Hi, we've got a gap below our big machines. Farms, estates and building sites keep asking for a small two-seat petrol utility vehicle with a tipping cargo bed, roll-over protection and a tow hitch. Seasonal staff will drive it, so no clutch to learn. Plan on 2,000 a year. It carries two people of 90 kg side by side and 150 kg in the bed. One person has to tip the full bed by hand, to at least 35 degrees, and the empty bed must stay up by itself. Loaded, it should climb a 1 in 5 slope, and park there safely even if someone leaves it in neutral. On the flat I want at least 25 km/h.

Keep it within 3.4 m long, 1.5 m wide and 2.3 m high, and under 520 kg empty. For shipping it can't stand over 1.6 m, so the dealer will refit whatever has to come off. It should turn inside a 12 m circle and have at least 75 mm of wheel travel at each corner. It lives outdoors in mud and rain, from -15 to +40 °C. Dealers already stock the wheels: 12 inch rims with 25 inch tyres, 8 inches wide in front and 10 behind, on four 1/2 inch studs on a 4 inch circle. The hitch takes a standard 2 inch square drawbar with a 5/8 inch pin. Seat cushions, roof and side nets come from our trim supplier, so just leave them somewhere to mount.

We have our own saws, benders, lasers, presses, welding, machining and paint lines. Outside we can call on foundries, forges, extruders, all the usual plastics and rubber moulders, and the normal vehicle parts suppliers.

The designer's answer:

## What the loads come to

I work with 180 kg in the bed, above the 150 kg asked. With two riders and about 460 kg of vehicle, that is 820 kg laden.

- Climbing 1 in 5 takes 820 × 9.81 × 0.196 = 1,580 N at the tyres.
- The bed sits over the rear axle, so I take 35% of the weight, 2.8 kN, on a laden rear wheel, and 3 g for rough ground.
- A panic stop is 700 N on the brake pedal. Levers of 259 and 75 mm turn that into 2.4 kN on the master cylinder.

## Choices that shape the vehicle

| Question | Chosen | Alternative, and why it loses |
|---|---|---|
| Speed and climbing without a clutch | Belt drive with variable pulleys, then a 13.25:1 transaxle | One fixed ratio: 1,580 N needs 18.9:1 even without losses, which stops at 23 km/h |
| Roll-over protection | Tube cage on six bolted sockets | Welded in: the vehicle ships 2,069 mm high |
| Rear wheels | Trailing arms, transaxle fixed to the frame | Rigid axle: 25 kg of transaxle rides on the wheels, and the belt's centres move with them |
| Bed pivot | Near the middle of the floor | At the rear edge: 150 kg needs about 690 N at the front lip |
| Bed | 4 mm HDPE tub on a steel frame | 2 mm steel: 15.7 kg/m² against 3.8, and loads scrape off its paint |

## Frame and cage

Each side is one bent 48 × 2.5 mm tube, from the rear cage socket down, along the floor and up to the front socket. Cross tubes and rails of 32 mm join the sides, with 3 or 4 mm walls, and 25 × 2 mm tubes brace them. The main rails stand 510 mm apart at the engine and narrow to 210 mm at the transaxle, whose plates weld to their inner sides.

The roof's front cross tube, at 2,042 mm, leaves about 1,180 mm above the seat frame. The cage's plugs have 42 mm spigots in 43 mm bores, each held by an M10 bolt. With the cage off, the steering wheel and parking lever are highest, at about 1,440 mm.

## From engine to ground

A 10 kW engine at 3,600 rpm gives 26.5 N·m. The belt starts with its inner face at radii of 28 and 88 mm. Its cords run about 9 mm further out, at 37 and 97 mm, or 2.6:1. That makes 26.5 × 2.6 × 13.25 / 0.3175 = 2,880 N at the tyres before losses. At 1:1 the speed is 3,600 / 13.25 × 1.995 m × 60 = 32 km/h.

Each rear caliper also has a cable-worked parking brake, which holds its wheel in neutral too. A single brake on the transaxle would act through the differential, and one wheel on ice could let it slip. Here the other wheel holds the slope alone, with 1,580 × 0.3175 = 502 N·m. With pads at 90 mm and a friction of 0.35, that takes 502 / (2 × 0.35 × 0.09) = 8.0 kN of clamp. The calipers are bought for 9 kN, at a tenth of that in the cable.

The lever shares its pull between two cables. At 0.8 kN each, with a fifth lost on the way, it must pull 2.0 kN. Its arms of 205 and 37 mm make that about 360 N at the grip, or 405 N for the full 9 kN.

## Corners

In front, two A-arms carry each knuckle, with a coil-over shock on the upper arm. Behind, a trailing arm takes the fore-and-aft loads and two links hold the wheel sideways. All shocks have 62 mm of stroke. The rear shock stands 563 mm from a pivot that is 825 mm from the wheel, so the wheel moves about 90 mm. The front arms allow 85 mm.

All four hubs share one iron casting, with disc and wheel flange in one piece, on two 6207 bearings 41 mm apart. A 2.8 kN wheel load puts 2.8 × 95.5 / 41 = 6.5 kN on the outer bearing. With a catalogue rating of 25.5 kN, that gives 60 million turns, or 120,000 km, for vertical load alone. At 3 g it sees 19.6 kN, over its static rating of 15.3 kN, so before release the bearings must grow or stand further apart.

## A bed that one person tips

The load's middle lies about 35 mm ahead of the pivot. For 150 kg that is 50 N·m, or roughly 95 N at the front lip. After some 10 to 20 degrees, depending on its height, the load passes over centre and goes by itself, so the gas spring is oil-damped and has an end stop. Its 75 mm stroke ends the tip at 43 degrees. There its 200 N acts on 156 mm, and 31 N·m, or about 27 at -15 °C, push the empty bed open; the moment of its own weight there is still to be worked out.

HDPE moves with heat. Six floor bolts stand up to 495 mm from the middle, where 35 K of cooling shifts the tub 2.6 mm; M8 bolts in 14 mm holes allow 3 mm. Two more at the loading edge, 668 mm out, see 3.5 mm, and their 16 mm holes allow 4 mm. Both reach their limit at 40 K, so a tub fitted at 20 °C binds at 60 °C; hot sun can pass that, and the holes must grow.

## Pieces, materials and processes

| Family | Material | Process | What it asks of the shape |
|---|---|---|---|
| Frame, cage and arm tubes | S355 | Saw, bend, notch, weld, powder coat | One bend radius a size; most joints on straights |
| Lugs, most plates, dash ends, pedals | S355 | Laser, some folded, weld | Stock gauges |
| Dash face, knee panel, firewall, fender and leg plates | S235 | Laser, some folded | Holes clear of bends |
| Knuckles, carriers, hubs | Ductile iron | Sand cast, machine | Draft, machining stock |
| Hood, fenders, tunnel | HDPE | Vacuum form, trim, drill | Draft, round corners |
| Dash top, skirts, fender tops | ASA | Vacuum form, trim, drill | The same |
| Column pod, cup holder, corner covers | ASA | Injection mould | Even 3 mm wall |
| Tub, tailgate | HDPE | Injection mould | Draft; ribs under the floor |
| Fuel tank | HDPE | Rotational mould | Round corners, one neck |
| Belt covers | PP | Vacuum form | Shallow draw |

We buy the engine, transaxle, pulleys, belt, drive shafts, shocks (their springs are coiled to our sizes), steering rack, calipers, master cylinder, ball joints, rod ends, wheels, seat belts and electrics.

## Order of assembly

1. Weld the frame, cage, arms and bed frame in jigs, then powder coat.
2. Fit tunnel, skirts, tank and battery. Lower in the transaxle, shim it, then the engine; fit belt, covers, gas spring, heat shield and steering rack.
3. Build the hubs. Slide each trailing arm over its drive shaft, then fit its hub, links and shock.
4. Hang the front corners; fit pedals, steering column, parking lever and dash.
5. Fit panels, cage, bed and wheels. Fill, bleed and align.

## Check against the brief

| Target | Verdict |
|---|---|
| 3.4 × 1.5 × 2.3 m | Met: 3,010 × 1,340 × 2,069 mm, gate shut |
| 1.6 m for shipping | Met: about 1,440 mm |
| 520 kg | Estimated at 420 to 460 kg; to be weighed |
| Two 90 kg riders, 150 kg in the bed | Designed for 180 kg in the bed; to be load tested |
| Roll-over protection | Cage provided; strength to be tested |
| No clutch | Met |
| 25 km/h, 1 in 5 | 32 km/h and 2,880 N by calculation; grip and losses to be tested |
| Parking in neutral | Either rear brake holds 1 in 5 alone by calculation, 9 kN of clamp against 8.0, if the driver can pull 405 N, else the lever must be longer; grip, see the weak spots, and hold to be tested |
| Tip 35 degrees by hand, stay up | 43 degrees met; effort and hold to be tested |
| 12 m circle | Met: about 10.9 m at 27 degrees of lock |
| 75 mm of travel | Met: 85 front, about 90 rear |
| Stocked wheels | 101.6 mm circle and 1/2 inch studs met; the rims' bore and offset, taken as 60 and 15 mm, to be asked of the buyer |
| Drawbar | Pin hole of 16.5 mm met; the opening of 51.5 mm leaves 0.7 mm for seam, paint and tolerance, so the tube must be bought to its inside size; the depth of 59 mm beyond the pin to be tested with a drawbar; towed load not given, so the hitch's strength waits on the buyer's figure |
| Weather, -15 to +40 °C | Bed clearance enough for cold, too small for hot sun; the rest to be tested |
| 2,000 a year | Not shown: tooling cost and welding hours to be worked out |
| Cushion, roof and net mounts | Seat pads and roof tabs provided; each side net has a tab on the pillar, the hoop and the sill, as roof tabs alone would hold only its top edge; fit to be tested with the trim |

Weak spots I accept, save where a change is named:

- The 1,020 mm track is narrow for this height; side slopes need a tilt test. The track must grow as far as that test asks, into the 160 mm of width still free; arms and drive shafts lengthen with it, and fenders and flares widen to cover the tyres.
- The engine stands on rubber beside a rigid transaxle, so the belt's centres shift a little. A fifth mount takes the belt's pull.
- A worn brake disc means a new hub.
- The front tyre's middle is 85 mm outside the steering axis, so bumps reach the wheel, and caster lifts or lowers a corner slightly at full lock.
- The rear wheels change toe as they travel, by about 2 degrees over the full stroke. The links' inner ends must come down, so that they swing about level.
- The exhaust ends under the bed, below a steel shield. A longer pipe must carry the hot gas back over the transaxle and turn it down behind the frame, short of the tipped load; how hot the plastic tub gets there must be measured. Still to be worked out are a hanger that lets the engine move on its rubber, and an end that keeps the heat off a hand at the hitch pin.
- With one rear wheel on ice, the other needs a grip of 1,580 / 2,800 = 0.56 to hold the laden vehicle on 1 in 5. Nose down it needs more: with the weight taken as 0.75 m up and a wheelbase of 1.995 m, 1,580 × 0.75 / 1.995 / 2 = 300 N leaves each rear wheel, which makes it 1,580 / 2,500 = 0.63. Dry ground gives that; mud may not. Safe parking there stays open: the front wheels need a parking brake too, or the vehicle must carry chocks.
- The level tailgate guides loads; it is no seat. People will sit there, so gate, hinges, cables, the tub's cheeks that anchor them and the bed's latch must be made to carry two of 90 kg, and be load tested. The model below still lacks this and every other change asked for in this text, and all of them hold up its release.
- Weld fatigue life is unproved; frame and wheel arms need a fatigue test before release.

design.py (build123d, millimetres) builds the pieces and their assembly, and ends with product, the parts list, where each made piece names the folder of its shop programs. Part 1 of 6:

FILE: design.py
"""Two-seat petrol utility vehicle, 4x2. x runs forward from the rear axle, y to the driver's left."""
from math import acos, asin, atan2, cos, degrees, hypot, pi, radians, sin, sqrt, tan

from build123d import *


X, Y, Z = Vector(1, 0, 0), Vector(0, 1, 0), Vector(0, 0, 1)
BASE = (Align.CENTER, Align.CENTER, Align.MIN)
CUT = Mode.SUBTRACT


# ---------------------------------------------------------------- places
def lean(angle):
    """The direction that leans forward from upright by an angle."""
    return Vector(sin(radians(angle)), 0, cos(radians(angle)))


def flip(v):
    v = Vector(v)
    return Vector(v.X, -v.Y, v.Z)


def at(point, z=Z, x=None):
    return Plane(Vector(point), x_dir=x, z_dir=z).location


def point(place, *local):
    return (place * Pos(*local)).position


def way(place, local=Z):
    return point(place, local) - place.position


def across(place):
    return at(flip(place.position), flip(way(place)), flip(way(place, X)))


def both(*places):
    """The places on the left, then their mirror images on the right."""
    return [*places, *map(across, places)]


def on(places, *local):
    return [place * own for place in places for own in local]


def copies(piece, places):
    return [place * piece for place in places]


def facing(x, z=0, tilt=0):
    """A sheet across the vehicle: its x runs to the left, its y to the rear."""
    return Pos(x, 0, z) * Rot(0, tilt, 0) * Rot(0, 0, 90)


def level(z):
    """A level sheet: its y is up, its z runs to the right."""
    return Pos(0, 0, z) * Rot(90, 0, 0)


def seats(sheet, off, spots):
    """Places for screws that stand off a sheet's middle by so much."""
    return [sheet * Pos(u, off, v) * Rot(-90 if off >= 0 else 90, 0, 0) for u, v in spots]


def mirrored(spots):
    return [*spots, *[(-s[0], *s[1:]) for s in reversed(spots)]]


def grid(us, vs):
    return [(u, v) for u in us for v in vs]


def on_line(a, b, z):
    return a + (b - a) * ((z - a.Z) / (b.Z - a.Z))


class Tube:
    """A tube through points. Its start and end are notched to the tubes named there, or to their mirror images."""

    def __init__(self, stock, *points, start=(), end=(), holes=()):
        self.d, self.wall, self.bend = stock
        self.points = [Vector(p) for p in points]
        self.holes = holes
        self.notches = [(host.d, *host.near(self.points[k])) for k, hosts in ((0, start), (-1, end)) for host in hosts]
        self.route = list(self.points)
        for k, inner, hosts in ((0, 1, start), (-1, -2, end)):
            if hosts:
                self.route[k] += (self.points[inner] - self.points[k]).normalized() * self.d / 4
        first = (self.points[1] - self.points[0]).normalized()
        others = [p - self.points[0] for p in self.points[2:]] + [n[2] for n in self.notches] + [Z, X]
        normal = next(first.cross(v) for v in others if first.cross(v).length > 0.1)
        self.place = at(self.points[0], first.cross(normal), first)

    def path(self, points):
        with BuildLine() as line:
            FilletPolyline(points, radius=self.bend) if len(points) > 2 else Line(points)
        return line.wire()

    def near(self, p):
        """The point and direction of the centre line next to p."""
        path = self.path(self.points)
        if path.distance_to(flip(p)) < path.distance_to(p):
            return tuple(map(flip, self.near(flip(p))))
        s = path.param_at_point(path.closest_points(p)[0]) * path.length
        a, b = (path.position_at(min(max(s + d, 0), path.length) / path.length) for d in (-15, 15))
        along = (b - a).normalized()
        return a + along * (p - a).dot(along), along


# ---------------------------------------------------------------- sizes
CAGE, HEAVY, MAIN, LIGHT, GRAB = (48, 2.5, 150), (32, 4, 64), (32, 3, 64), (25, 2, 55), (19, 1.5, 38)  # diameter, wall, bend radius
PILOT, CLEAR = 5, 7.5  # holes for the panels' 6.3 tapping screws and M6 bolts
SKIN = 3  # plastic panels
WHEELBASE, TRACK, TYRE_D = 1995, 1020, 635
AXLE_Z = TYRE_D / 2
SIDE_Y, SILL_Z, DECK_Z, RAIL_Y, RAIL_Z = 610, 414, 820, 255, 345
FLOOR_Z, DECK_TOP = SILL_Z + 18, DECK_Z + 16
TAIL_X, TAIL_Y, POST_X, SEAT_X, SEAT_Y, FENDER_Y = -190, 105, 380, 893, 541, 565
NOSE_X, NOSE_Y, NOSE_Z, KEEL_Y, KEEL_Z, COWL_Z = 2165, 260, 755, 60, 350, 960
FENDER_END, SHOCK_X, ARM_Y, TAB_DROP, TAB_RISE, EYE_GAP = -150, 250, 330, 45, 48, 32

# Cab side
PILLAR_LEAN, SCREEN_LEAN = -9, -23.5
PILLAR_WAY, SCREEN_WAY = lean(PILLAR_LEAN), lean(SCREEN_LEAN)
HIP, HEEL, TOE, KNEE = (Vector(x, SIDE_Y, z) for x, z in ((466, 940), (760, SILL_Z), (1436, SILL_Z), (1688, 1046)))
LOW_SOCKET, HIGH_SOCKET, FRONT_SOCKET = HIP + PILLAR_WAY * 132, HIP + PILLAR_WAY * 804, KNEE + SCREEN_WAY * 171
ROOF_Z, COLLAR, SPIGOT, CAGE_HOLE = 2042, 4, 50, 11
NAPE, BROW = HIGH_SOCKET + PILLAR_WAY * 64, on_line(KNEE, FRONT_SOCKET, ROOF_Z)
CROWN = Vector(479, SIDE_Y, ROOF_Z)
SOCKETS = [at(p, w, Y) for p, w in ((LOW_SOCKET, PILLAR_WAY), (HIGH_SOCKET, PILLAR_WAY), (FRONT_SOCKET, SCREEN_WAY))]
CAGE_BOLTS = [s * Pos(CAGE[0] / 2, 0, -SPIGOT / 2) * Rot(0, 90, 0) for s in SOCKETS]
CAGE_SWING = Axis(HIGH_SOCKET, PILLAR_WAY.cross(Y)).intersect(Plane(FRONT_SOCKET, z_dir=SCREEN_WAY))  # the cage's plugs all enter on a turn about this
COWL = on_line(TOE, KNEE, COWL_Z)

# Panel bolts that go through tubes
SHIELD_SCREWS = [Pos(x, RAIL_Y, DECK_TOP + 1.5) for x in (-105, 315)]
DECK_SCREWS = [Pos(x, y, DECK_TOP + SKIN) for x, y in ((SHOCK_X, 425), (FENDER_END, 330), (FENDER_END, 460))]
SKIRT_Y = FENDER_Y + 16 + SKIN
FLARE_SCREWS = [at((x, SKIRT_Y + SKIN, DECK_Z), Y) for x in (-50, 130, 310)]
SEAT_SCREWS = [at((SEAT_X + 16 + SKIN, y, DECK_Z), X) for y in (-380, -130, 130, 380)] + both(at((760, SEAT_Y + 16 + SKIN, DECK_Z), Y))

SILL = Tube(CAGE, LOW_SOCKET, HIP, HEEL, TOE, KNEE, FRONT_SOCKET, holes=[(s, CAGE_HOLE) for s in CAGE_BOLTS[::2]])
CROSS_TUBE = Tube(MAIN, (SEAT_X, -SIDE_Y, SILL_Z), (SEAT_X, SIDE_Y, SILL_Z), start=[SILL], end=[SILL])
COWL_TUBE = Tube(HEAVY, flip(COWL), COWL, start=[SILL], end=[SILL])
NOSE_SIDE = [(COWL.X, NOSE_Y, COWL_Z), (2065, NOSE_Y, COWL_Z), (NOSE_X, NOSE_Y, NOSE_Z)]
NOSE_HOOP = Tube(MAIN, *NOSE_SIDE, *map(flip, NOSE_SIDE[::-1]), start=[COWL_TUBE], end=[COWL_TUBE])
FRONT_RAIL = Tube(MAIN, *[(x, KEEL_Y, z) for x, z in ((SEAT_X, SILL_Z), (1725, SILL_Z), (1850, KEEL_Z), (NOSE_X, KEEL_Z), (NOSE_X, NOSE_Z))], start=[CROSS_TUBE], end=[NOSE_HOOP])
FLOOR_TUBE = Tube(MAIN, (1290, KEEL_Y, SILL_Z), (1290, SIDE_Y, SILL_Z), start=[FRONT_RAIL], end=[SILL])
NOSE_STRUT = Tube(MAIN, (1660, KEEL_Y, SILL_Z), (1860, NOSE_Y, COWL_Z), start=[FRONT_RAIL], end=[NOSE_HOOP])
RAIL_RUN = [(TAIL_X - 25, TAIL_Y, RAIL_Z), (110, TAIL_Y, RAIL_Z), (310, RAIL_Y, RAIL_Z), (745, RAIL_Y, RAIL_Z), (SEAT_X, RAIL_Y, SILL_Z)]
LEFT_RAIL, RIGHT_RAIL = Tube(MAIN, *RAIL_RUN, end=[CROSS_TUBE]), Tube(MAIN, *map(flip, RAIL_RUN), end=[CROSS_TUBE])
TAIL_TUBE = Tube(MAIN, (TAIL_X, -TAIL_Y, RAIL_Z), (TAIL_X, TAIL_Y, RAIL_Z), start=[LEFT_RAIL], end=[LEFT_RAIL])
DECK_BEND, DECK_END = Vector(460, RAIL_Y, DECK_Z), on_line(HIP, HEEL, DECK_Z)
DECK_RUN = [(TAIL_X - 25, RAIL_Y, DECK_Z), DECK_BEND, DECK_END]
DECK_RAIL = Tube(HEAVY, *DECK_RUN, end=[SILL], holes=grid(SHIELD_SCREWS, [CLEAR]))
RIGHT_DECK_RAIL = Tube(HEAVY, *map(flip, DECK_RUN), end=[SILL], holes=grid(map(across, SHIELD_SCREWS), [CLEAR]))
DECK_TUBE = Tube(MAIN, (TAIL_X, -RAIL_Y, DECK_Z), (TAIL_X, RAIL_Y, DECK_Z), start=[DECK_RAIL], end=[DECK_RAIL])
FENDER_ROOT, SEAT_ROOT = (DECK_BEND + (DECK_END - DECK_BEND) * ((y - RAIL_Y) / (SIDE_Y - RAIL_Y)) for y in (FENDER_Y, SEAT_Y))
FENDER_RAIL = Tube(MAIN, FENDER_ROOT, (FENDER_END, FENDER_Y, DECK_Z), (FENDER_END, RAIL_Y, DECK_Z), start=[DECK_RAIL], end=[DECK_RAIL], holes=grid(DECK_SCREWS[1:] + FLARE_SCREWS, [CLEAR]))
OUTRIGGER = Tube(MAIN, (SHOCK_X, RAIL_Y, DECK_Z), (SHOCK_X, FENDER_Y, DECK_Z), start=[DECK_RAIL], end=[FENDER_RAIL], holes=[(DECK_SCREWS[0], CLEAR)])
SEAT_RAIL = Tube(MAIN, SEAT_ROOT, (SEAT_X, SEAT_Y, DECK_Z), (SEAT_X, -SEAT_Y, DECK_Z), flip(SEAT_ROOT), start=[DECK_RAIL], end=[DECK_RAIL], holes=grid(SEAT_SCREWS, [CLEAR]))
SEAT_POST_Y = (450, 160)
SEAT_POST = Tube(MAIN, (SEAT_X, SEAT_POST_Y[0], SILL_Z), (SEAT_X, SEAT_POST_Y[0], DECK_Z), start=[CROSS_TUBE], end=[SEAT_RAIL])
DECK_POST = Tube(MAIN, (POST_X, RAIL_Y, RAIL_Z), (POST_X, RAIL_Y, DECK_Z), start=[LEFT_RAIL], end=[DECK_RAIL])
TAIL_POST = Tube(MAIN, (TAIL_X, 52, RAIL_Z), (TAIL_X, 52, 625), (TAIL_X, RAIL_Y, DECK_Z), start=[TAIL_TUBE], end=[DECK_RAIL, DECK_TUBE])
GUARD = Tube(LIGHT, (610, -RAIL_Y, RAIL_Z), (610, -RAIL_Y, 570), (POST_X, -RAIL_Y, 570), start=[LEFT_RAIL], end=[DECK_POST])
SHELF_Z, SHELF_T = 625, 5
BEARER = Tube(LIGHT, *[(x, y, SHELF_Z - SHELF_T - LIGHT[0] / 2) for x, y in ((POST_X, RAIL_Y), (SEAT_X, SEAT_POST_Y[0]))], start=[DECK_POST], end=[SEAT_POST])
HANGER = Tube(LIGHT, (735, SEAT_Y, SHELF_Z), (735, SEAT_Y, DECK_Z), end=[SEAT_RAIL])
LEG_BAR = Tube(LIGHT, (1222, SIDE_Y, SILL_Z), (1426, SIDE_Y, 970), on_line(TOE, KNEE, 970), start=[SILL], end=[SILL])
HIP_BAR = Tube(LIGHT, HIP + Vector(4, 0, 0), (635, SIDE_Y, 1021), (1015, SIDE_Y, 1021), on_line(HIP, HEEL, 771), start=[SILL], end=[SILL])
GUSSETS, GUSSET_REACH = [(COWL, -Y, TOE - KNEE), (DECK_END, DECK_BEND - DECK_END, HEEL - HIP)], 110  # a joint on the sill, the way of its tube, the way of the sill

# Seat frame: two pads carry the bar with the belts' buckles, and two take the seat's hinges
PAD_T, PAD_HOLE, SEAT_BAR, SEAT_BAR_T, BUCKLE_Y = 8, 31, 50, 5, 60
SEAT_PADS = both(at((POST_X, RAIL_Y, DECK_TOP), Z, -Y)) + both(at((SEAT_X, 100, DECK_TOP), Z, -X))
SEAT_BAR_PLACE = at((POST_X + SEAT_BAR / 2, 0, DECK_TOP + PAD_T), Z, Y)
SEAT_BOLTS = on(SEAT_PADS[:2], Pos(PAD_HOLE, 0, PAD_T + SEAT_BAR_T))
BUCKLES = [SEAT_BAR_PLACE * at((y, 0, 28), -Y, X) for y in (BUCKLE_Y, -BUCKLE_Y)]

# Cage. The tube ends are not swaged but carry welded plugs
PILLAR = Tube(CAGE, LOW_SOCKET + PILLAR_WAY * COLLAR, HIGH_SOCKET, holes=[(CAGE_BOLTS[1], CAGE_HOLE)])
HOOP = Tube(CAGE, HIGH_SOCKET + PILLAR_WAY * COLLAR, NAPE, CROWN, BROW, FRONT_SOCKET + SCREEN_WAY * COLLAR)
HEAD_BAR, BROW_BAR = on_line(NAPE, CROWN, 1882), Vector(1132, SIDE_Y, ROOF_Z)
HEAD_LEAN = degrees(atan2(CROWN.X - NAPE.X, CROWN.Z - NAPE.Z))
CAGE_BAR = Tube(CAGE, flip(BROW_BAR), BROW_BAR, start=[HOOP], end=[HOOP])
BACK = [on_line(LOW_SOCKET, HIGH_SOCKET, z) for z in (1416, 1170)]
BACK_SHEET = facing(BACK[0].X, BACK[0].Z, PILLAR_LEAN)
BACK_RAIL = Tube(MAIN, flip(BACK[0]), BACK[0], start=[PILLAR], end=[PILLAR], holes=[(s, 8) for s in seats(BACK_SHEET, 16, [(-423, 0), (0, 0), (423, 0)])])
GRAB_ENDS = [flip(on_line(KNEE, BROW, z)) for z in (1908, 1715)]
GRAB_HANDLE = Tube(GRAB, GRAB_ENDS[0], *[p + lean(SCREEN_LEAN - 90) * 78 for p in GRAB_ENDS], GRAB_ENDS[1], start=[HOOP], end=[HOOP])
RETRACTOR_SPOT, BELT_TAB_SPOT = (535, 42), (560, 250)
HEAD_SHEET, TAB_OFF = facing(HEAD_BAR.X, HEAD_BAR.Z, HEAD_LEAN), 20
TAB_FOOT = sqrt((CAGE[0] / 2) ** 2 - (TAB_OFF - 1.5) ** 2)  # the rear tabs stand on edge on the tubes
CORNER_TABS = both(HEAD_SHEET * Pos(SIDE_Y - TAB_FOOT, TAB_OFF, TAB_FOOT))
ROOF_TABS = [HEAD_SHEET * Pos(0, TAB_OFF, TAB_FOOT),
             *both(Pos(BROW_BAR.X + 4, 490, 0) * level(ROOF_Z + 25.5) * Rot(0, -90, 0)), *both(Pos(630, SIDE_Y + 4, 0) * level(ROOF_Z + 25.5))]
NET_TABS = both(*[at(p + Y.cross(w) * (CAGE[0] / 2), Y.cross(w), w) for p, w in (  # for the side nets, on pillar, hoop and sill
    (on_line(LOW_SOCKET, HIGH_SOCKET, 1300), PILLAR_WAY), (on_line(KNEE, BROW, 1500), -SCREEN_WAY), (on_line(HEEL, HIP, 600), (HIP - HEEL).normalized()))])

# Hubs: z runs outward along the axle from the back of the knuckle or carrier
HUB_Y, HUB_FACE, BOSS_D, BOSS_H = 392, 103, 94, 78
BEARING_D, BEARING_BORE, BEARING_W, BEARING_FIT = 72, 35, 17, 0.02  # 6207 C3, in an N7 seat and on an m5 spindle
BEARING_Z, SPACER = 14, (45, 36, 24)
SHOULDER_Z = BEARING_Z + BEARING_W, BEARING_Z + BEARING_W + SPACER[2]  # a bearing goes in against it from each side
STACK_Z = SHOULDER_Z[1] + BEARING_W
ROTOR_D, ROTOR_Z, ROTOR_T, PILOT_D, CAP_D = 222, 73, 6, 60, 48
STUD_CIRCLE, STUD_D = 101.6, 12.7  # 4 on 4 inch, 1/2-20
SPLINE = (24, 21, 12)  # outside, inside, teeth
CALIPER_SPOTS, CARRIER_SPOTS = [(98, 48), (98, -48)], grid((-84, 52), (-60, 60))
FRONT_TYRE, REAR_TYRE, RIM_D, TREAD_PITCHES = 203, 254, 305, 7
FRONT_RIM, REAR_RIM = 180, 220

# Front suspension and steering
KINGPIN_Y, KINGPIN_Z, CASTER, STUD_REACH, STUD_GRIP, STEER_ARM = 425, 105, 5, 27, 14, 110
UPRIGHT, SWEEP = Pos(WHEELBASE, 0, AXLE_Z) * Rot(0, -CASTER, 0), KINGPIN_Z * sin(radians(CASTER))
FRONT_HUB, KINGPIN = UPRIGHT * at((0, HUB_Y, 0), Y, X), UPRIGHT * Pos(0, KINGPIN_Y, 0)
BALL_STUDS = [KINGPIN * at(Z * s * KINGPIN_Z, Z * s, X) for s in (1, -1)] + [KINGPIN * Pos(-STEER_ARM, 0, STUD_GRIP / 2 + STUD_REACH)]
WISHBONE_Y, DROOP, PIVOT_L, PIVOT_D, BUSH_D, BUSH_BORE, BUSH_FLANGE = 110, 100, 160, 31.75, 25.4, 16.05, 5
SHAFT_D, SLEEVE_WALL = 15.875, 2.8  # 5/8 inch bar and drawn tube
WISHBONE_L, SLEEVE_L = hypot(KINGPIN_Y - WISHBONE_Y, DROOP), PIVOT_L + 2 * BUSH_FLANGE + 1
ARM_WAY = Vector(0, KINGPIN_Y - WISHBONE_Y, -DROOP).normalized()
PIVOTS = [Vector(WHEELBASE, WISHBONE_Y, stud.position.Z + DROOP) for stud in BALL_STUDS[:2]]
WISHBONES = [at(p, X.cross(ARM_WAY) * s, ARM_WAY) for p, s in zip(PIVOTS, (1, -1))]
PIVOT_TUBE = Tube((PIVOT_D, 4, 0), (0, -PIVOT_L / 2, 0), (0, PIVOT_L / 2, 0))
WISHBONE_TUBE = Tube(LIGHT, (0, 55, 0), (WISHBONE_L - 62, 18, 0), start=[PIVOT_TUBE])
CASTER_SHIM, AXLE_SHIM = 3, 2  # nominal; shims take up what welding leaves between two plates
BULKHEAD_X = [WHEELBASE - SLEEVE_L / 2 - 3, WHEELBASE + SLEEVE_L / 2 + CASTER_SHIM + 3]
RACK_FOOT, RACK_TRAVEL, PINION_TEETH, PINION_MODULE, PRESSURE_ANGLE = 40, 52, 12, 1.5, 25
RACK = Vector(BULKHEAD_X[0] - 3 - RACK_FOOT, 0, BALL_STUDS[2].position.Z + DROOP)
PINION_R, RACK_SPOTS = PINION_TEETH * PINION_MODULE / 2, grid((-26, 26), (RACK.Z - 28, RACK.Z + 28))
TIE_INNER = RACK + Y * WISHBONE_Y
TIE_WAY = BALL_STUDS[2].position - TIE_INNER
TIE_ROD = at(TIE_INNER, TIE_WAY.cross(Z.cross(TIE_WAY)), TIE_WAY)
COLUMN_Y, COLUMN_LEAN, WHEEL_D = 310, -44, 340
COLUMN = Pos(1281, COLUMN_Y, 1304) * Rot(0, COLUMN_LEAN, 0)
COLUMN_TOP, JOINT_DEPTH = -115, -331
JOINT = point(COLUMN, 0, 0, JOINT_DEPTH)
PINION = RACK + Y.cross(JOINT - RACK).normalized() * 2 * PINION_R
PINION_WAY = (JOINT - PINION).normalized()
MESH = at(PINION, PINION_WAY, PINION_WAY.cross(Y))  # its x points at the rack
CROSS_A = way(COLUMN).cross(PINION_WAY).normalized()
CROSS_B = PINION_WAY.cross(CROSS_A)
YOKE, PINION_PLACE, PINION_L = at(JOINT, way(COLUMN), CROSS_A), at(PINION, PINION_WAY, CROSS_B), 95
SHAFT_PINS = [YOKE * Pos(0, 0, z) * Rot(0, 90, 0) for z in (40, 240)]
COLUMN_SPOTS = [(COWL.X - 8, COWL_Z + 45), (COWL.X - 8, COWL_Z + 85)]

# Rear suspension
ARM_TILT, ARM_L, ARM_HALF, BRACKET_FRONT, BRACKET_REAR, BUNG_SEAT = 5.75, 825, 65, 78, -155, 58
ARM = Pos(0, 0, AXLE_Z) * Rot(0, -ARM_TILT, 0)
REAR_HUB = ARM * at((0, HUB_Y, 0), Y, X)
ARM_PIVOT = point(ARM, ARM_L, ARM_Y, ARM_HALF)
ARM_END = ARM * at((ARM_L, ARM_Y, ARM_HALF), -X, Z)
UPPER_TUBE = Tube(MAIN, point(ARM, BRACKET_FRONT, ARM_Y, ARM_HALF), point(ARM_END, 0, 0, BUNG_SEAT))
LOWER_TUBE = Tube(MAIN, *[point(ARM, x, ARM_Y, z) for x, z in ((BRACKET_FRONT, -ARM_HALF), (625, -ARM_HALF), (705, ARM_HALF))], end=[UPPER_TUBE])
LINK_X, LINK_Y, LINK_HALF, HITCH_Y, HITCH_Z = BRACKET_REAR + 6 + EYE_GAP / 2, 362, 50, 100, 455
LINKS = [(Vector(TAIL_X, HITCH_Y, HITCH_Z + z), point(ARM, LINK_X, LINK_Y, z)) for z in (LINK_HALF, -LINK_HALF)]
LINK_BALL, LINK_END = 20, 36  # a ball's width, and from its centre to the radius arm
LINK_L = round(min((b - a).length for a, b in LINKS)) - 2 * LINK_END
ROD_ENDS = [at(p, q - p, X.cross(q - p)) for a, b in LINKS for p, q in ((a, b), (b, a))]

# Shocks: lower eye, upper eye; springs as wire, turns, fitted and free length
REAR_TAB, FRONT_TAB = ARM * Pos(262, ARM_Y, ARM_HALF - 3), WISHBONES[0] * Pos(215, 0, 20.5)
FRONT_EYES = point(FRONT_TAB, 0, 0, TAB_RISE), Vector(WHEELBASE, NOSE_Y, COWL_Z - TAB_DROP)
REAR_EYES = point(REAR_TAB, 0, 0, TAB_RISE), Vector(SHOCK_X, ARM_Y, DECK_Z - TAB_DROP)
FRONT_SHOCK, REAR_SHOCK = (at(a, b - a, pin.cross(b - a)) for (a, b), pin in ((FRONT_EYES, X), (REAR_EYES, Y)))
SPRING_D, SPRING_SEAT, SPRING_SPIGOT, STROKE = 88, 46, 6, 62
FRONT_SPRING, REAR_SPRING = (12, 8, 255, 259), (13, 8, 215, 219)

# Drive
STAGES, MODULE, TRAIN_LEAN = ((17, 53), (16, 68)), 2.5, 52  # 13.25 : 1
CRANK, OUTPUT = Vector(560, 0, 485), point(ARM, 0, 0, 108)
LAY = OUTPUT + lean(TRAIN_LEAN) * sum(STAGES[1]) * MODULE / 2
INPUT = LAY + lean(TRAIN_LEAN) * sum(STAGES[0]) * MODULE / 2
BELT_Y, BELT_T, BELT_R, ENGINE_Y, CASE_Y = 155, 14, (28, 88), 112, 81
PLATE_Z, ISOLATOR_H, ISOLATOR_STUD, ENGINE_FOOT = RAIL_Z - 16, 30, 28, 14
SNUBBER = at(CRANK + Vector(-135, 72, -55), X)  # the isolator that takes the belt's pull
MOUNT_SPOTS = grid((CRANK.X - 108, CRANK.X + 108), (-55, 75))

AXLE_SPOTS = [tuple(OUTPUT + lean(TRAIN_LEAN + a) * 48)[::2] for a in (55, 135, 225, 305)]
ENGINE_SEATS, AXLE_SEATS = ([at(p + Vector(u, ENGINE_Y, v), Y) for u, v in grid((-r, r), (-r, r))] for p, r in ((CRANK, 45), (INPUT, 25)))
BACKPLATE_T, GUARD_Y, GUARD_FLOOR, GUARD_JOINT, GUARD_GAP = 2, 208, 395, 350, 6  # the belt guard is in two halves, one on the engine and one on the transaxle
GUARD_R, GUARD_FLANGE = (105, 125), 22
LAY_D, LAY_END = 25, -55  # the lay shaft, and the end of its blind bore
PARK_EYE = Vector(140, 0, 2)  # on a rear hub, where the parking cable meets the caliper
NEUTRAL_SWITCH = at(INPUT + lean(77) * 85 - Y * 24, lean(257), Y)
SELECTORS, SELECTOR_STOP = [at((70, 50, 562), Y, Z), at((-12, 62, 520), Y, Z)], 55  # the arms for direction and lock, and how far ahead their cables' sheaths end
SOLENOID = at(CRANK + Vector(110, 30, 112), -Y, X)
CV_INNER, CV_OUTER, CV_PIN = OUTPUT + Y * 125, Vector(0, 373, AXLE_Z), way(ARM, X)
CV_ENDS = [at(p, CV_OUTER - CV_INNER, CV_PIN) for p in (CV_INNER, CV_OUTER)]
TANK, BATTERY = (400, 310, 165), (196, 131, 155)  # the tank holds 14 litres below its neck
STRAP_W, STRAP_SINK, STRAP_FOOT, STRAP_GAP, LINER = 36, 5, 22, 2.5, 3  # the rubber liner is squeezed into the gap
SHELF_X, SHELF_Y, STRAP_Y = 640, 365, (375, 470)
BATTERY_PLACE = Pos(SHELF_X + (TANK[0] - BATTERY[0]) / 2, STRAP_Y[0] + 15, SHELF_Z)  # its posts stand well clear of the strap
MAIN_FUSE = BATTERY_PLACE * Pos(70, 45, BATTERY[2])
STRAPS = (([Pos(BATTERY_PLACE.position.X, STRAP_Y[0], SHELF_Z)], BATTERY[::2]), ([Pos(SHELF_X, -y, SHELF_Z) for y in STRAP_Y], (TANK[0], TANK[2] - STRAP_SINK)))  # places, length and height of the load
FILLER = at((484, -SKIRT_Y, 765), (0, -cos(radians(25)), sin(radians(25))), X)
STRAP_SCREWS = [place * Pos(s * (size[0] / 2 + STRAP_FOOT), 0, 1.5) for places, size in STRAPS for place in places for s in (-1, 1)]

# Firewall and pedals
WALL_LEAN, WALL_H, WALL_T, CHANNEL_T, GROMMET_V = 16, 545, 2, 4, 470
WALL = facing(1541, FLOOR_Z + WALL_T / 2 * sin(radians(WALL_LEAN)), WALL_LEAN)
PEDAL, PEDAL_Y, PEDAL_LUG_Y = Vector(COWL.X - 22, 0, 895), (368, 280), (384, 256)
PEDAL_SWING, PUSH_V, PUSH_OFF, RETURN_V, STOP_V = 15, 395, 66, 335, 186
PEDAL_GAP, PEDAL_HUB, PEDAL_BUSH = PEDAL_LUG_Y[0] - PEDAL_LUG_Y[1] - 6, (25, 19, 60), 20  # the bolt clamps a sleeve, on which the hubs turn with end play
RETURN_SPRING_D, RETURN_SPRING = 20, (1.8, 11, 70, 90)
MASTER, MASTER_GRIP = seats(WALL, -WALL_T / 2 - CHANNEL_T, [(PEDAL_Y[0], PUSH_V)])[0], WALL_T + CHANNEL_T
PUSH_PIN, PISTON_SEAT = at(point(MASTER, 0, 0, -MASTER_GRIP - PUSH_OFF), Y, way(MASTER)), 25
BRAKE_HOLES = [(PEDAL_Y[0] + u, PUSH_V, d) for u, d in ((0, 24), (-30, 9), (30, 9))]
THROTTLE_EYE, THROTTLE_TAB = Vector(COWL.X - 25, PEDAL_Y[1], COWL_Z + 25), facing(1720, COWL_Z) * Pos(NOSE_Y, 0, 0)
GROMMET = seats(WALL, WALL_T / 2, [(0, GROMMET_V)])[0]
PEDAL_STOPS = seats(WALL, WALL_T / 2, grid(PEDAL_Y, [STOP_V]))
TUNNEL_SCREWS = [Pos(x, y, FLOOR_Z + SKIN) for x, y in grid((1000, 1200, 1490), (110, -110))]

# Dash
DASH_Y, DASH_LEAN, KNEE_LEAN, SHEET = 568, 15, -37, 1.5
FACE = facing(1405, 1080, DASH_LEAN)
KNEE_PANEL = facing(1405, 1080, KNEE_LEAN) * Pos(0, -SHEET, 0)
FACE_LOW, FACE_HIGH, HUMP = 175, 345, ((501, 415), (-248, -136))
LIP_SCREWS = seats(FACE, SKIN, [(385, 329), (261, 329), (136, 329), (11, 329), (-114, 329), (-178, 247), (-248, 158), (-398, 158), (442, 246)])
FACE_SCREWS = seats(FACE, 0, grid((-552, 552), (20, 125)))
HEM_SCREWS = seats(KNEE_PANEL, SHEET, grid((-510, -165, 165, 510), [-21]))
WALL_SCREWS = seats(WALL, WALL_T / 2 + SHEET, grid((-480, -63, 480), [332]))
DASH_BOLTS = [at((1545, DASH_Y + SHEET + 3, z), Y) for z in (1003, 1019)]
POD_Y = COLUMN_Y
POD = [(POD_Y + u, v) for u, v in mirrored([(105, 25), (150, 186), (80, 312)])]
POD_SCREWS = seats(FACE, SKIN, [(POD_Y + u, v) for u, v in mirrored([(98, 35), (139, 185), (74, 302)])])
POD_PLACE = seats(FACE, 0, [(0, 0)])[0] * Rot(0, 0, 180)
POD_FRONT, POD_BASE = [(50, 56, 70), (102, 176, 46)], [(89, 45), (129, 184), (67, 292)]  # corners of its front and of its foot, left of the column
POD_SLOPE, RECESS_SLOPE = degrees(atan2(POD_FRONT[0][2] - POD_FRONT[1][2], POD_FRONT[1][1] - POD_FRONT[0][1])), 19
RECESS = POD_PLACE * Pos(-POD_Y, *POD_FRONT[1][1:]) * Rot(-RECESS_SLOPE, 0, 0)  # the gauge's face sinks in under the pod's brow
GAUGE, KEY_SPOT = RECESS * Pos(0, 46, 0), Vector(102 - POD_Y, 140, 0)
SWITCH_SCREWS = seats(FACE, SHEET, [(185, 290), (51, 290), (-82, 290), (-140, 215), (0, 215), (135, 215), (522, 28), (448, 28), (522, 122), (478, 122)])
SWITCH_SPOTS, SWITCH_CUT = [(127 - 34 * k, 252) for k in range(7)] + [(470, 72), (508, 72)], (21, 37)  # rocker switch cut-out
SWITCHES = seats(FACE, SHEET, SWITCH_SPOTS) + seats(FACE, 0, [(112, 170), (112, 80)])
SOCKET_SPOTS, SQUARE_SPOT, SQUARE_CUT = [(-34, 32, 28), (-88, 32, 22)], (-138, 32), (21, 23)
NET, NET_SIZE = seats(FACE, 0, [(-398, 70)])[0], (250, 106)
NET_SCREWS = [NET * Pos(u, v, 8) for u, v in grid((-116, 116), (-44, 44))]
FUSE_BOX, FUSE_SIZE = seats(KNEE_PANEL, 0, [(-385, -120)])[0], (215, 145)
CHARGER = at((1548, -DASH_Y - SHEET, 1114), -Y, lean(73))
CHARGER_SCREWS = [CHARGER * Pos(u, v, 4) for u, v in grid((-22, 22), (-56, 56))]
SHIFT_Y, SHIFT_V, SHIFT_ARM, SHIFT_SWING, LIFT = (0, -130), 130, 110, 15, 17
SHIFTERS, SHEATH = seats(FACE, 0, grid(SHIFT_Y, [SHIFT_V])), Vector(-50, 31, -190)  # where a cable's sheath ends
LIFTER_SPRING_D, LIFTER_SPRING = 15, (1.2, 12, 83, 105)
HANDBRAKE, HANDBRAKE_SWING = Pos(1560, DASH_Y, 1160) * Rot(0, -6, 0), 30
HANDBRAKE_EYE, HANDBRAKE_STOP, CABLE_OFF = Vector(10, -33, 36), 66, 4  # two cables, one each side of the eye, leave the lever above its pivot, forward into their sheaths
HANDBRAKE_BASE, HANDBRAKE_T = (-18, -4), 6  # the base lies between its plate on the frame and the dash end
HANDBRAKE_BOLTS = [HANDBRAKE * at((x, HANDBRAKE_BASE[0] - HANDBRAKE_T, -25), -Y) for x in (-25, 25)]
TOP_Z, EAR_Z = 1218, 1183
TOP_SCREW = at((1475, DASH_Y + SHEET + SKIN + 0.4, 1231), Y)

# Hood and fenders
FLANK = Pos(0, 580, 1000) * Rot(1.5, 0, 0) * Pos(0, 0, -1000)  # the outside of the hood, with its draft
HOOD = Pos(1640, 0, 1010) * Rot(0, 13, 0)
FENDER_SPOTS, HOOD_SPOTS = [(1556, 591), (1605, 718), (1653, 846)], [(1735, 1060), (1815, 1040), (1890, 1020)]
FENDER_SCREWS = seats(FLANK, SKIN, FENDER_SPOTS + HOOD_SPOTS)
FRONT_ARCH = [([(1552, 462, 36), (1744, 1042, 85), (1972, 986, 75), (2040, 880, 36), (2040, 462, 36)], 38, 24, 10),  # a broad shoulder, and the lip on it
              ([(1590, 515, 30), (1738, 1003, 55), (1975, 962, 30), (1975, 515, 30)], 78, 6, 12)]
FRONT_TRIM = [(1482, 455, 8), (1706, 1020, 60), (1706, 1082, 8), (1945, 1024, 120), (2030, 935, 12), (2030, 912, 6), (1960, 912, 12), (1940, 938, 12), (1757, 968, 32), (1628, 540, 30), (1560, 455, 8)]
REAR_ARCH = [([(-178, 812, 30), (375, 810, 85), (594, 452, 40), (505, 378, 35), (-178, 378, 35)], 42, 8, 8),
             ([(-150, 806, 26), (352, 799, 70), (560, 458, 32), (495, 404, 30), (-150, 404, 30)], 76, 4, 10)]
REAR_TRIM = [(-190, 790, 5), (-190, 832, 12), (388, 832, 110), (622, 450, 55), (505, 356, 8), (462, 410, 5), (512, 462, 25), (322, 774, 50)]
FLARE_LOW_SCREWS = [at((x, SKIRT_Y + SKIN, z), Y) for x, z in ((487, 650), (567, 520))]
COVER = Pos(435, 517, DECK_TOP + SKIN)
COVER_SCREWS = [COVER * Pos(-64, y, SKIN) for y in (-22, 22)]
FASCIA_X = NOSE_X + 16 + 3
FASCIA_SCREWS = [at((FASCIA_X + SKIN, y, 826), X) for y in (-330, -90, 90, 330)]
LAMPS = both(at((FASCIA_X + SKIN, 185, 826), X, Y))

# Bed
BED_Y, BED_BOX, BED_PIVOT = 215, (25, 40, 2, 4), Vector(TAIL_X, 0, DECK_Z + 51)
BED_ENDS, BUMPER_H = (-480, 240), 15
BED_BUMPERS = both(at((BED_ENDS[1], RAIL_Y, DECK_TOP + BUMPER_H), -Z, X))  # on the bed, so that the deck rails have no hole where they bend most
BED_WALL, BED_SKIRT, BED_FLOOR, BED_STEP, POST_STEP, BED_LIP, BED_TOP, BED_RIB = 4, 882, 904, 1065, 1122, 1180, 1205, 13
BED_RAILS = (BED_Y, -BED_Y, 340, -340, 0)  # each under a rib of the floor
BED_SPOTS, BED_HOLE = grid(BED_ENDS, BED_RAILS[2:4]) + grid([-60], BED_RAILS[:2]), 14  # wide holes under large washers let the tub grow
TUB_DRAFT, CHEEK_Y, CHEEK_DRAFT, CHEEK_LEAN = 4, 512, 1, 7
CHEEK, CHEEK_T = Pos(0, CHEEK_Y, BED_FLOOR) * Rot(-CHEEK_DRAFT, 0, 0), BED_WALL * (1 - tan(radians(TUB_DRAFT)) + tan(radians(CHEEK_DRAFT)))  # its outer face and its wall
GATE_Y, GATE_D, GATE_FOOT, GATE_H, GATE_EDGE, GATE_DRAFT = 503, 44, 21, 329, 7, 1.5  # half its width, its depth, its edges' heights over the pivot, their radius
GATE_RAIL, GATE_LEAN, GATE_PIVOT = 36, -4.5, Vector(-614, 0, 880)
GATE = Pos(GATE_PIVOT) * Rot(0, GATE_LEAN, 0)
GATE_END = GATE * Pos(GATE_D / 2, GATE_Y, 0) * Rot(0, 0, GATE_DRAFT) * Pos(-GATE_D / 2, 0, 0)
FLOOR_END = on_line(point(GATE, GATE_D / 2, 0, 0), point(GATE, GATE_D / 2, 0, GATE_H), BED_FLOOR).X  # the shut gate meets it
EDGE_BOX, EDGE_X, EDGE_Y = (20, 30, 2, 4), -572, 515  # a beam behind the skirt carries the floor's loading edge and the cheeks
EDGE_BEAM, EDGE_BOLTS = facing(EDGE_X, BED_FLOOR - EDGE_BOX[1] / 2), both(Pos(EDGE_X, 492, BED_FLOOR + BED_WALL + 2))
HINGE_W, HINGE_WEB, GATE_LUG_R, PIN_STROKE = 26, 4.5, 14, 20
GATE_BUSH, GATE_SHOULDER = 16, 16  # the hinge bush's outside, and the length of the shoulder on which it turns and floats
GATE_LUG_Y = GATE_Y - HINGE_W - 10  # the inside of the steel lugs that carry the gate's moulded ones
GATE_SWING = 90 + GATE_LEAN  # let down, it lies level on its two cables
GATE_PIN, CHEEK_PIN = (CHEEK * at(point(GATE, u, 0, v) - Z * BED_FLOOR, Y, X) for u, v in ((-10, 280), (-13, 250)))  # outside each cheek: a plunger as the gate's latch, and a cable's pin
CABLE_PINS, CABLE_LOOP = [CHEEK_PIN, GATE_END * at((-3, -BED_WALL, 210), -Y, X)], 93  # shut, a cable hangs between cheek and gate, down to this height over the pivot
LATCH, LATCH_SWING, HOOK_Y = Vector(150, 0, BED_PIVOT.Z), 30, BED_Y + 15.9  # each hook stands 0.9 clear of its welded rail
LATCH_SPRING = at((BED_ENDS[1] - BED_BOX[0] / 2 - 2, 185, LATCH.Z - 26), -X, Y)
LATCH_HUB, LATCH_HUBS = (20, 12.2, 14), [*both(at(LATCH + Y * (HOOK_Y + 2.5), Y, X)), at(LATCH + Y * (LATCH_SPRING.position.Y - 2.5), -Y, X)]

# The damper is a gas spring: it holds the tipped bed up, slows a load past its centre, and ends the travel
DAMPER_FOOT, DAMPER_HEAD, DAMPER_Y, DAMPER_STROKE, LONG_SHOULDER = Vector(POST_X, 0, 690), BED_PIVOT + Vector(170, 0, -38), -213, 75, 12
DAMPER_L, DAMPER_ARMS = (DAMPER_HEAD - DAMPER_FOOT).length, [(p - BED_PIVOT).length for p in (DAMPER_FOOT, DAMPER_HEAD)]
BED_SHUT, BED_OPEN = (acos((hypot(*DAMPER_ARMS) ** 2 - c ** 2) / (2 * DAMPER_ARMS[0] * DAMPER_ARMS[1])) for c in (DAMPER_L, DAMPER_L + DAMPER_STROKE))
BED_TIP = degrees(BED_OPEN - BED_SHUT)
DAMPER = at(DAMPER_FOOT + Y * (DAMPER_Y + LONG_SHOULDER / 2), DAMPER_HEAD - DAMPER_FOOT, Y.cross(DAMPER_HEAD - DAMPER_FOOT))
DAMPER_SEATS = [at(p + Y * DAMPER_Y, Y) for p in (DAMPER_FOOT, DAMPER_HEAD)]
DAMPER_BOSS, DAMPER_TAP = Tube((25, 0, 0), DAMPER_FOOT - Y * RAIL_Y, DAMPER_SEATS[0].position, start=[DECK_POST]), 18


# ---------------------------------------------------------------- features that many pieces share
def turning(corners):
    """1 for corners that run anticlockwise, else -1."""
    return 1 if sum(a[0] * b[1] - a[1] * b[0] for a, b in zip(corners, corners[1:] + corners[:1])) > 0 else -1


def shape(corners, r=0):
    """A polygon; a corner's third number is its own radius."""
    face = Face(Wire.make_polygon([c[:2] for c in corners[::turning(corners)]]))
    for c in corners:
        if radius := (c[2] if len(c) > 2 else r):
            face = face.fillet_2d(radius, [face.vertices().sort_by_distance((*c[:2], 0))[0]])
    return face


def outline(corners, r=0, mode=Mode.ADD):
    add(shape(corners, r), mode=mode)


def box(u0, v0, u1, v1):
    return [(u0, v0), (u1, v0), (u1, v1), (u0, v1)]


def polar(corners):
    return [(r * cos(radians(a)), r * sin(radians(a))) for r, a in corners]


def inset(corners, gaps):
    """A polygon with each side moved inward by its gap."""
    points = [Vector(c[:2]) for c in corners]
    sides = list(zip(points, points[1:] + points[:1]))
    normals = [(Z * turning(corners)).cross(b - a).normalized() for a, b in sides]
    gaps = gaps if isinstance(gaps, list) else [gaps] * len(points)
    moved = []
    for k, (p, c) in enumerate(zip(points, corners)):
        a, b = normals[k - 1], normals[k]
        p += (b * gaps[k - 1] - a * gaps[k]).cross(Z) / a.cross(b).Z
        moved.append((p.X, p.Y, *[r - gaps[k] for r in c[2:]]))
    return moved


def sized(spots, d):
    return [(u, v, d) for u, v in spots]


def spots_on(sheet, places, d):
    return [(p.X, p.Z, d) for p in ((sheet.inverse() * place).position for place in places)]


def rod(d, z0, z1, place=Pos(), mode=Mode.ADD):
    with Locations(place * Pos(0, 0, min(z0, z1))):
        Cylinder(d / 2, abs(z1 - z0), align=BASE, mode=mode)


def block(x, y, z, r=0, mode=Mode.ADD):
    """A box between limits, with rounded or (if r is negative) bevelled edges."""
    solid = Solid.make_box(x[1] - x[0], y[1] - y[0], z[1] - z[0], Plane((x[0], y[0], z[0])))
    add(solid.fillet(r, solid.edges()) if r > 0 else solid.chamfer(-r, None, solid.edges()) if r else solid, mode=mode)


def holes(places, d, depth=8, origin=Pos()):
    for place in places:
        rod(d, -depth, 4, origin.inverse() * place, CUT)


def prism(plane, corners, z0, z1, r=0, taper=0, mode=Mode.ADD):
    with BuildSketch(plane.offset(z0)) as section:
        outline(corners, r)
    return extrude(section.sketch, z1 - z0, dir=plane.z_dir, taper=taper, mode=mode)


def turn(profile, place=Pos(), r=0, mode=Mode.ADD):
    """A body of revolution about z, from corners (radius, height)."""
    with BuildSketch(Plane.XZ) as section:
        outline(profile, r)
    add(place * revolve(section.sketch, Axis.Z, mode=Mode.PRIVATE), mode=mode)


def hexagon(flats, z0, z1):
    with BuildSketch(Plane.XY.offset(z0)) as section:
        RegularPolygon(flats / 2, 6, major_radius=False)
    extrude(section.sketch, z1 - z0)


def turned(profile, r=0):
    with BuildPart() as piece:
        turn(profile, r=r)
    return piece.part


def ring(outer, inner, z0, z1):
    return turned(box(inner / 2, z0, outer / 2, z1))


def tube(t):
    with BuildPart() as piece:
        with BuildSketch(Plane(t.route[0], z_dir=t.route[1] - t.route[0])):
            Circle(t.d / 2)
            if t.wall:
                Circle(t.d / 2 - t.wall, mode=CUT)
        sweep(path=t.path(t.route))
        for d, centre, along in t.notches:
            rod(d, -55, 55, at(centre, along), CUT)
        for place, d in t.holes:
            holes([place], d, t.d + 10)
    return Part([t.place.inverse() * piece.solid()])


def plate(thick, corners, r=0, holes=(), windows=()):
    """A flat blank on the XZ plane, with holes (u, v, diameter) and windows."""
    with BuildPart() as piece:
        with BuildSketch(Plane.XZ):
            outline(corners, r)
            for u, v, d in holes:
                with Locations((u, v)):
                    Circle(d / 2, mode=CUT)
            for window in windows:
                outline(window, mode=CUT)
        extrude(amount=thick / 2, both=True)
    return piece.part


def fold(plane, line, thick, r, z0, z1):
    """Sheet folded along a line that turns left; the line is its inner face."""
    with BuildSketch(plane.offset(z0)) as section:
        with BuildLine():
            FilletPolyline(line, radius=r)
            offset(amount=thick, side=Side.RIGHT)
        make_face()
    extrude(section.sketch, z1 - z0, dir=plane.z_dir)


def faceted(faces, floor, r, wall=0):
    """The body inside faces (point, normal), set in by a wall, with round edges."""
    with BuildPart() as body:
        block((-2500, 2500), (-900, 900), (floor, floor + 900))
        for p, normal in faces:
            split(bisect_by=Plane(Vector(p) - Vector(normal).normalized() * wall, z_dir=normal), keep=Keep.BOTTOM)
        fillet([e for e in body.edges() if e.center().Z > floor + 0.1], r - wall)
    return body.part


def plateau(tiers, wall=0):
    """Drafted rises on a wide flange, set in by a wall. A tier has an outline, a height, a draft, and a radius or (if negative) a bevel at its edge."""
    base = SKIN - wall
    with BuildPart() as body:
        for corners, high, draft, r in tiers:
            rise = prism(Plane.XY, inset(corners, wall / cos(radians(draft)) - wall * tan(radians(draft))), base, high - wall, taper=draft, mode=Mode.PRIVATE)
            crest = rise.faces().sort_by(Axis.Z)[-1].edges()
            add(rise.fillet(r - wall, crest) if r > 0 else rise.chamfer(-r - 0.55 * wall, None, crest) if r else rise)
        add(flange(body.part, wall))
    return body.part


def flange(rise, wall):
    size = rise.bounding_box()
    return Solid.make_box(size.size.X + 300, size.size.Y + 300, 20 + SKIN - wall, Plane((size.min.X - 150, size.min.Y - 150, -20)))


def through(a, b, c):
    """The face through three points that looks up."""
    normal = (Vector(b) - Vector(a)).cross(Vector(c) - Vector(a))
    return a, normal if normal.Z > 0 else -normal


def formed(body, trim, z0=0):
    """The skin on a body, trimmed to an outline."""
    add(body(0))
    add(body(SKIN), mode=CUT)
    prism(Plane.XY, trim, z0, z0 + 600, mode=Mode.INTERSECT)


def other_hand(part):
    return part.mirror(Plane.XZ)


SIDEWAYS = Plane(Rot(90, 0, 0))  # side view: x forward, y up, z to the right


# ---------------------------------------------------------------- frame and cage tubes
def make_sill():
    return tube(SILL)


def make_cross_tube():
    return tube(CROSS_TUBE)


def make_cowl_tube():
    return tube(COWL_TUBE)


def make_nose_hoop():
    return tube(NOSE_HOOP)


def make_front_rail():
    return tube(FRONT_RAIL)


def make_floor_tube():
    return tube(FLOOR_TUBE)


def make_nose_strut():
    return tube(NOSE_STRUT)


def make_left_rail():
    return tube(LEFT_RAIL)


def make_right_rail():
    return tube(RIGHT_RAIL)


def make_tail_tube():
    return tube(TAIL_TUBE)


def make_left_deck_rail():
    return tube(DECK_RAIL)


def make_right_deck_rail():
    return tube(RIGHT_DECK_RAIL)


def make_deck_tube():
    return tube(DECK_TUBE)


def make_fender_rail():
    return tube(FENDER_RAIL)


def make_outrigger():
    return tube(OUTRIGGER)

def make_seat_rail():
    return tube(SEAT_RAIL)


def make_seat_post():
    return tube(SEAT_POST)


def make_deck_post():
    return tube(DECK_POST)


def make_tail_post():
    return tube(TAIL_POST)


def make_guard():
    return tube(GUARD)


def make_bearer():
    return tube(BEARER)


def make_hanger():
    return tube(HANGER)

def make_leg_bar():
    return tube(LEG_BAR)


def make_hip_bar():
    return tube(HIP_BAR)


def make_pillar():
    return tube(PILLAR)


def make_hoop():
    return tube(HOOP)


def make_cage_bar():
    return tube(CAGE_BAR)


def make_back_rail():
    return tube(BACK_RAIL)


def make_grab_handle():
    return tube(GRAB_HANDLE)


BUSH_SEAT = 30


def make_pivot_tube():
    with BuildPart() as pivot:
        add(tube(PIVOT_TUBE))
        for z in (0, PIVOT_L - BUSH_SEAT):
            rod(BUSH_D, z, z + BUSH_SEAT, Rot(0, 90, 0), CUT)
    return pivot.part


def make_wishbone_tube():
    return tube(WISHBONE_TUBE)


def make_upper_tube():
    return tube(UPPER_TUBE)


def make_lower_tube():
    return tube(LOWER_TUBE)


PLUG, PLUG_BORE, PLUG_HOLE = [(19, -SPIGOT), (21, 2 - SPIGOT), (21, 0), (CAGE[0] / 2, 0), (CAGE[0] / 2, COLLAR)], 34, at((0, 0, -SPIGOT / 2), X)


def make_cage_plug():
    with BuildPart() as plug:
        turn([*PLUG, (PLUG_BORE / 2, COLLAR), (PLUG_BORE / 2, -SPIGOT)])
        rod(CAGE_HOLE, -30, 30, PLUG_HOLE, CUT)
    return plug.part


STAY = point(FLANK, 1900, -SKIN - 2, COWL_Z + 28.5)
STAY_L = 2 * STAY.Y - 0.7


def make_fender_stay():
    return ring(25, 21, -STAY_L / 2, STAY_L / 2)


def make_sleeve():
    return ring(SHAFT_D, SHAFT_D - 2 * SLEEVE_WALL, -SLEEVE_L / 2, SLEEVE_L / 2)


def make_pedal_sleeve():
    return ring(SHAFT_D, SHAFT_D - 2 * SLEEVE_WALL, -PEDAL_GAP / 2, PEDAL_GAP / 2)


def make_pedal_hub():
    outer, bore, length = PEDAL_HUB
    with BuildPart() as hub:
        add(ring(outer, bore, -length / 2, length / 2))
        for s in (-1, 1):
            rod(PEDAL_BUSH, s * length / 2, s * (length / 2 - PEDAL_BUSH - 1), mode=CUT)
    return hub.part


def make_damper_boss():
    with BuildPart() as boss:
        add(tube(DAMPER_BOSS))
        turn([(0, 0), (4, 0), (4, -DAMPER_TAP), (3.4, -DAMPER_TAP), (3.4, -DAMPER_TAP - 3), (0, -DAMPER_TAP - 5)], DAMPER_BOSS.place.inverse() * DAMPER_SEATS[0], mode=CUT)
    return boss.part


SEAT_BAR_HOLES = [SEAT_BAR_PLACE.inverse() * p for p in SEAT_BOLTS + BUCKLES]


def make_seat_bar():  # bolted in, so that the engine and the tank can be lowered past it
    with BuildPart() as bar:
        prism(Plane.YZ, [(0, 0), (SEAT_BAR, 0), (SEAT_BAR, SEAT_BAR_T), (SEAT_BAR_T, SEAT_BAR_T), (SEAT_BAR_T, SEAT_BAR), (0, SEAT_BAR)], -RAIL_Y, RAIL_Y)
        holes(SEAT_BAR_HOLES, 12)
    return bar.part


def make_latch_pin():
    return turned(box(0, 0, 6, 18))


def square_tube(stock, length, cross_holes):
    """Box section along x: width, height, wall and corner radius."""
    w, h, wall, r = stock
    with BuildPart() as piece:
        with BuildSketch(Plane.YZ):
            RectangleRounded(w, h, r)
            RectangleRounded(w - 2 * wall, h - 2 * wall, r - wall, mode=CUT)
        extrude(amount=length / 2, both=True)
        for place, d in cross_holes:
            rod(d, -h, h, place, CUT)
    return piece.part


RECEIVER, RECEIVER_L, RECEIVER_HOLES = (63.5, 63.5, 6, 8), 108, [(at((5, 0, 0), Y), 16.5)]


def make_receiver():  # takes a 2 inch tow bar and its 5/8 pin
    return square_tube(RECEIVER, RECEIVER_L, RECEIVER_HOLES)


def make_receiver_collar():
    return plate(8, box(-38, -38, 38, 38), 8, windows=[[(*c, 8) for c in box(-31.9, -31.9, 31.9, 31.9)]])


# ---------------------------------------------------------------- frame plates
def make_floor():
    edge = [(SEAT_X + 2, 592), (1325, 592), (1345, 583), (1548, 583)]
    posts = [(SEAT_X, s * y, 34) for y, s in grid(SEAT_POST_Y, (1, -1))]
    lugs = [box(SEAT_X, y - 26, SEAT_X + 8, y + 26) for y in (ARM_Y, -ARM_Y)]
    return plate(2, edge + [(x, -y) for x, y in edge[::-1]], 3, posts + spots_on(level(0), TUNNEL_SCREWS, PILOT), lugs)


def make_firewall():
    def half(v):
        return point(FLANK, 0, -2, point(WALL, 0, 0, v).Z).Y - 0.1

    def passing(p, along, d=0):
        return spots_on(WALL, [Pos(Plane(WALL.position, z_dir=way(WALL, Y)).intersect(Axis(p, along)))], d)
    hoop, v, _ = passing(NOSE_SIDE[0], X)[0]
    saddles = [[(*c, 16) for c in box(u - 16.05, v - 16.95, u + 16.05, v + 30)] for u in (-hoop, hoop)]
    corners = mirrored([(78, 175), (90, 90), (106, 8), (126, 8), (126, 0), (half(0), 0), (half(WALL_H), WALL_H)])
    fixings = spots_on(WALL, PEDAL_STOPS + WALL_SCREWS, PILOT) + sized(grid(PEDAL_Y, [RETURN_V]), PILOT)
    return plate(WALL_T, corners, 0, fixings + BRAKE_HOLES + passing(PINION, PINION_WAY, 80) + [(0, GROMMET_V, 40)], saddles)


def make_pedal_channel():  # takes the brake's thrust off the firewall
    with BuildPart() as channel:
        back = -WALL_T / 2 - CHANNEL_T
        fold(Plane.XY, [(426, back - 28), (426, back), (244, back), (244, back - 28)], CHANNEL_T, 4, 20, 500)
        for u, v, d in BRAKE_HOLES + sized(grid(PEDAL_Y, (STOP_V, RETURN_V)), CLEAR):
            holes(seats(Pos(), back, [(u, v)]), d)
    return channel.part


def make_fender_bracket():
    corners = [(1482, 440), (1548, 440), (1692, 935), (1672, 935)]
    return plate(2, corners, 3, sized(FENDER_SPOTS, PILOT))


def make_fender_plate():
    return plate(2, [(1720, 1045), (1880, 970), (1920, 970), (1920, 995), (1900, 1030), (1720, 1074)], 6, sized(HOOD_SPOTS, PILOT))


def make_leg_plate():
    corners = [(p.X, p.Z) for p in (LEG_BAR.points[0], TOE, *LEG_BAR.points[:0:-1])]
    radii = (3, CAGE[2] - 24, 3, LIGHT[2] - 12.5)
    edge = inset(corners, [24, 24, 12.5, 12.5])
    gaps = []  # between the stitch welds
    for a, b in ((edge[0], edge[3]), (edge[1], edge[2])):
        side = at(a, Z, Vector(b) - Vector(a))
        gaps += [[tuple(point(side, *c))[:2] for c in box(u, -3, u + 70, 3)] for u in (120, 240, 360)]
    return plate(2, [(*c, r) for c, r in zip(edge, radii)], holes=[(1426, 856, 7), (1420, 734, 5), (1407, 616, 8), (1593, 925, 7)], windows=gaps)


def make_hip_gusset():  # its hole anchors the lap belt
    foot, bar = HIP_BAR.points[-1], HIP_BAR.points[-2]
    corners = [(p.X, p.Z) for p in (foot, on_line(foot, bar, 835), on_line(HIP, HEEL, 868))]
    return plate(3, inset(corners, [12.5, 0, 24]), 2, [(590, 826, 11)])


def gusset(_, along, down, notches=()):
    angle = along.get_angle(down)
    return plate(3, inset([(0, 0), *polar([(GUSSET_REACH, 0), (GUSSET_REACH, angle)])], [HEAVY[0] / 2, 0, CAGE[0] / 2]), 2, notches)


def make_cowl_gusset():
    return gusset(*GUSSETS[0])
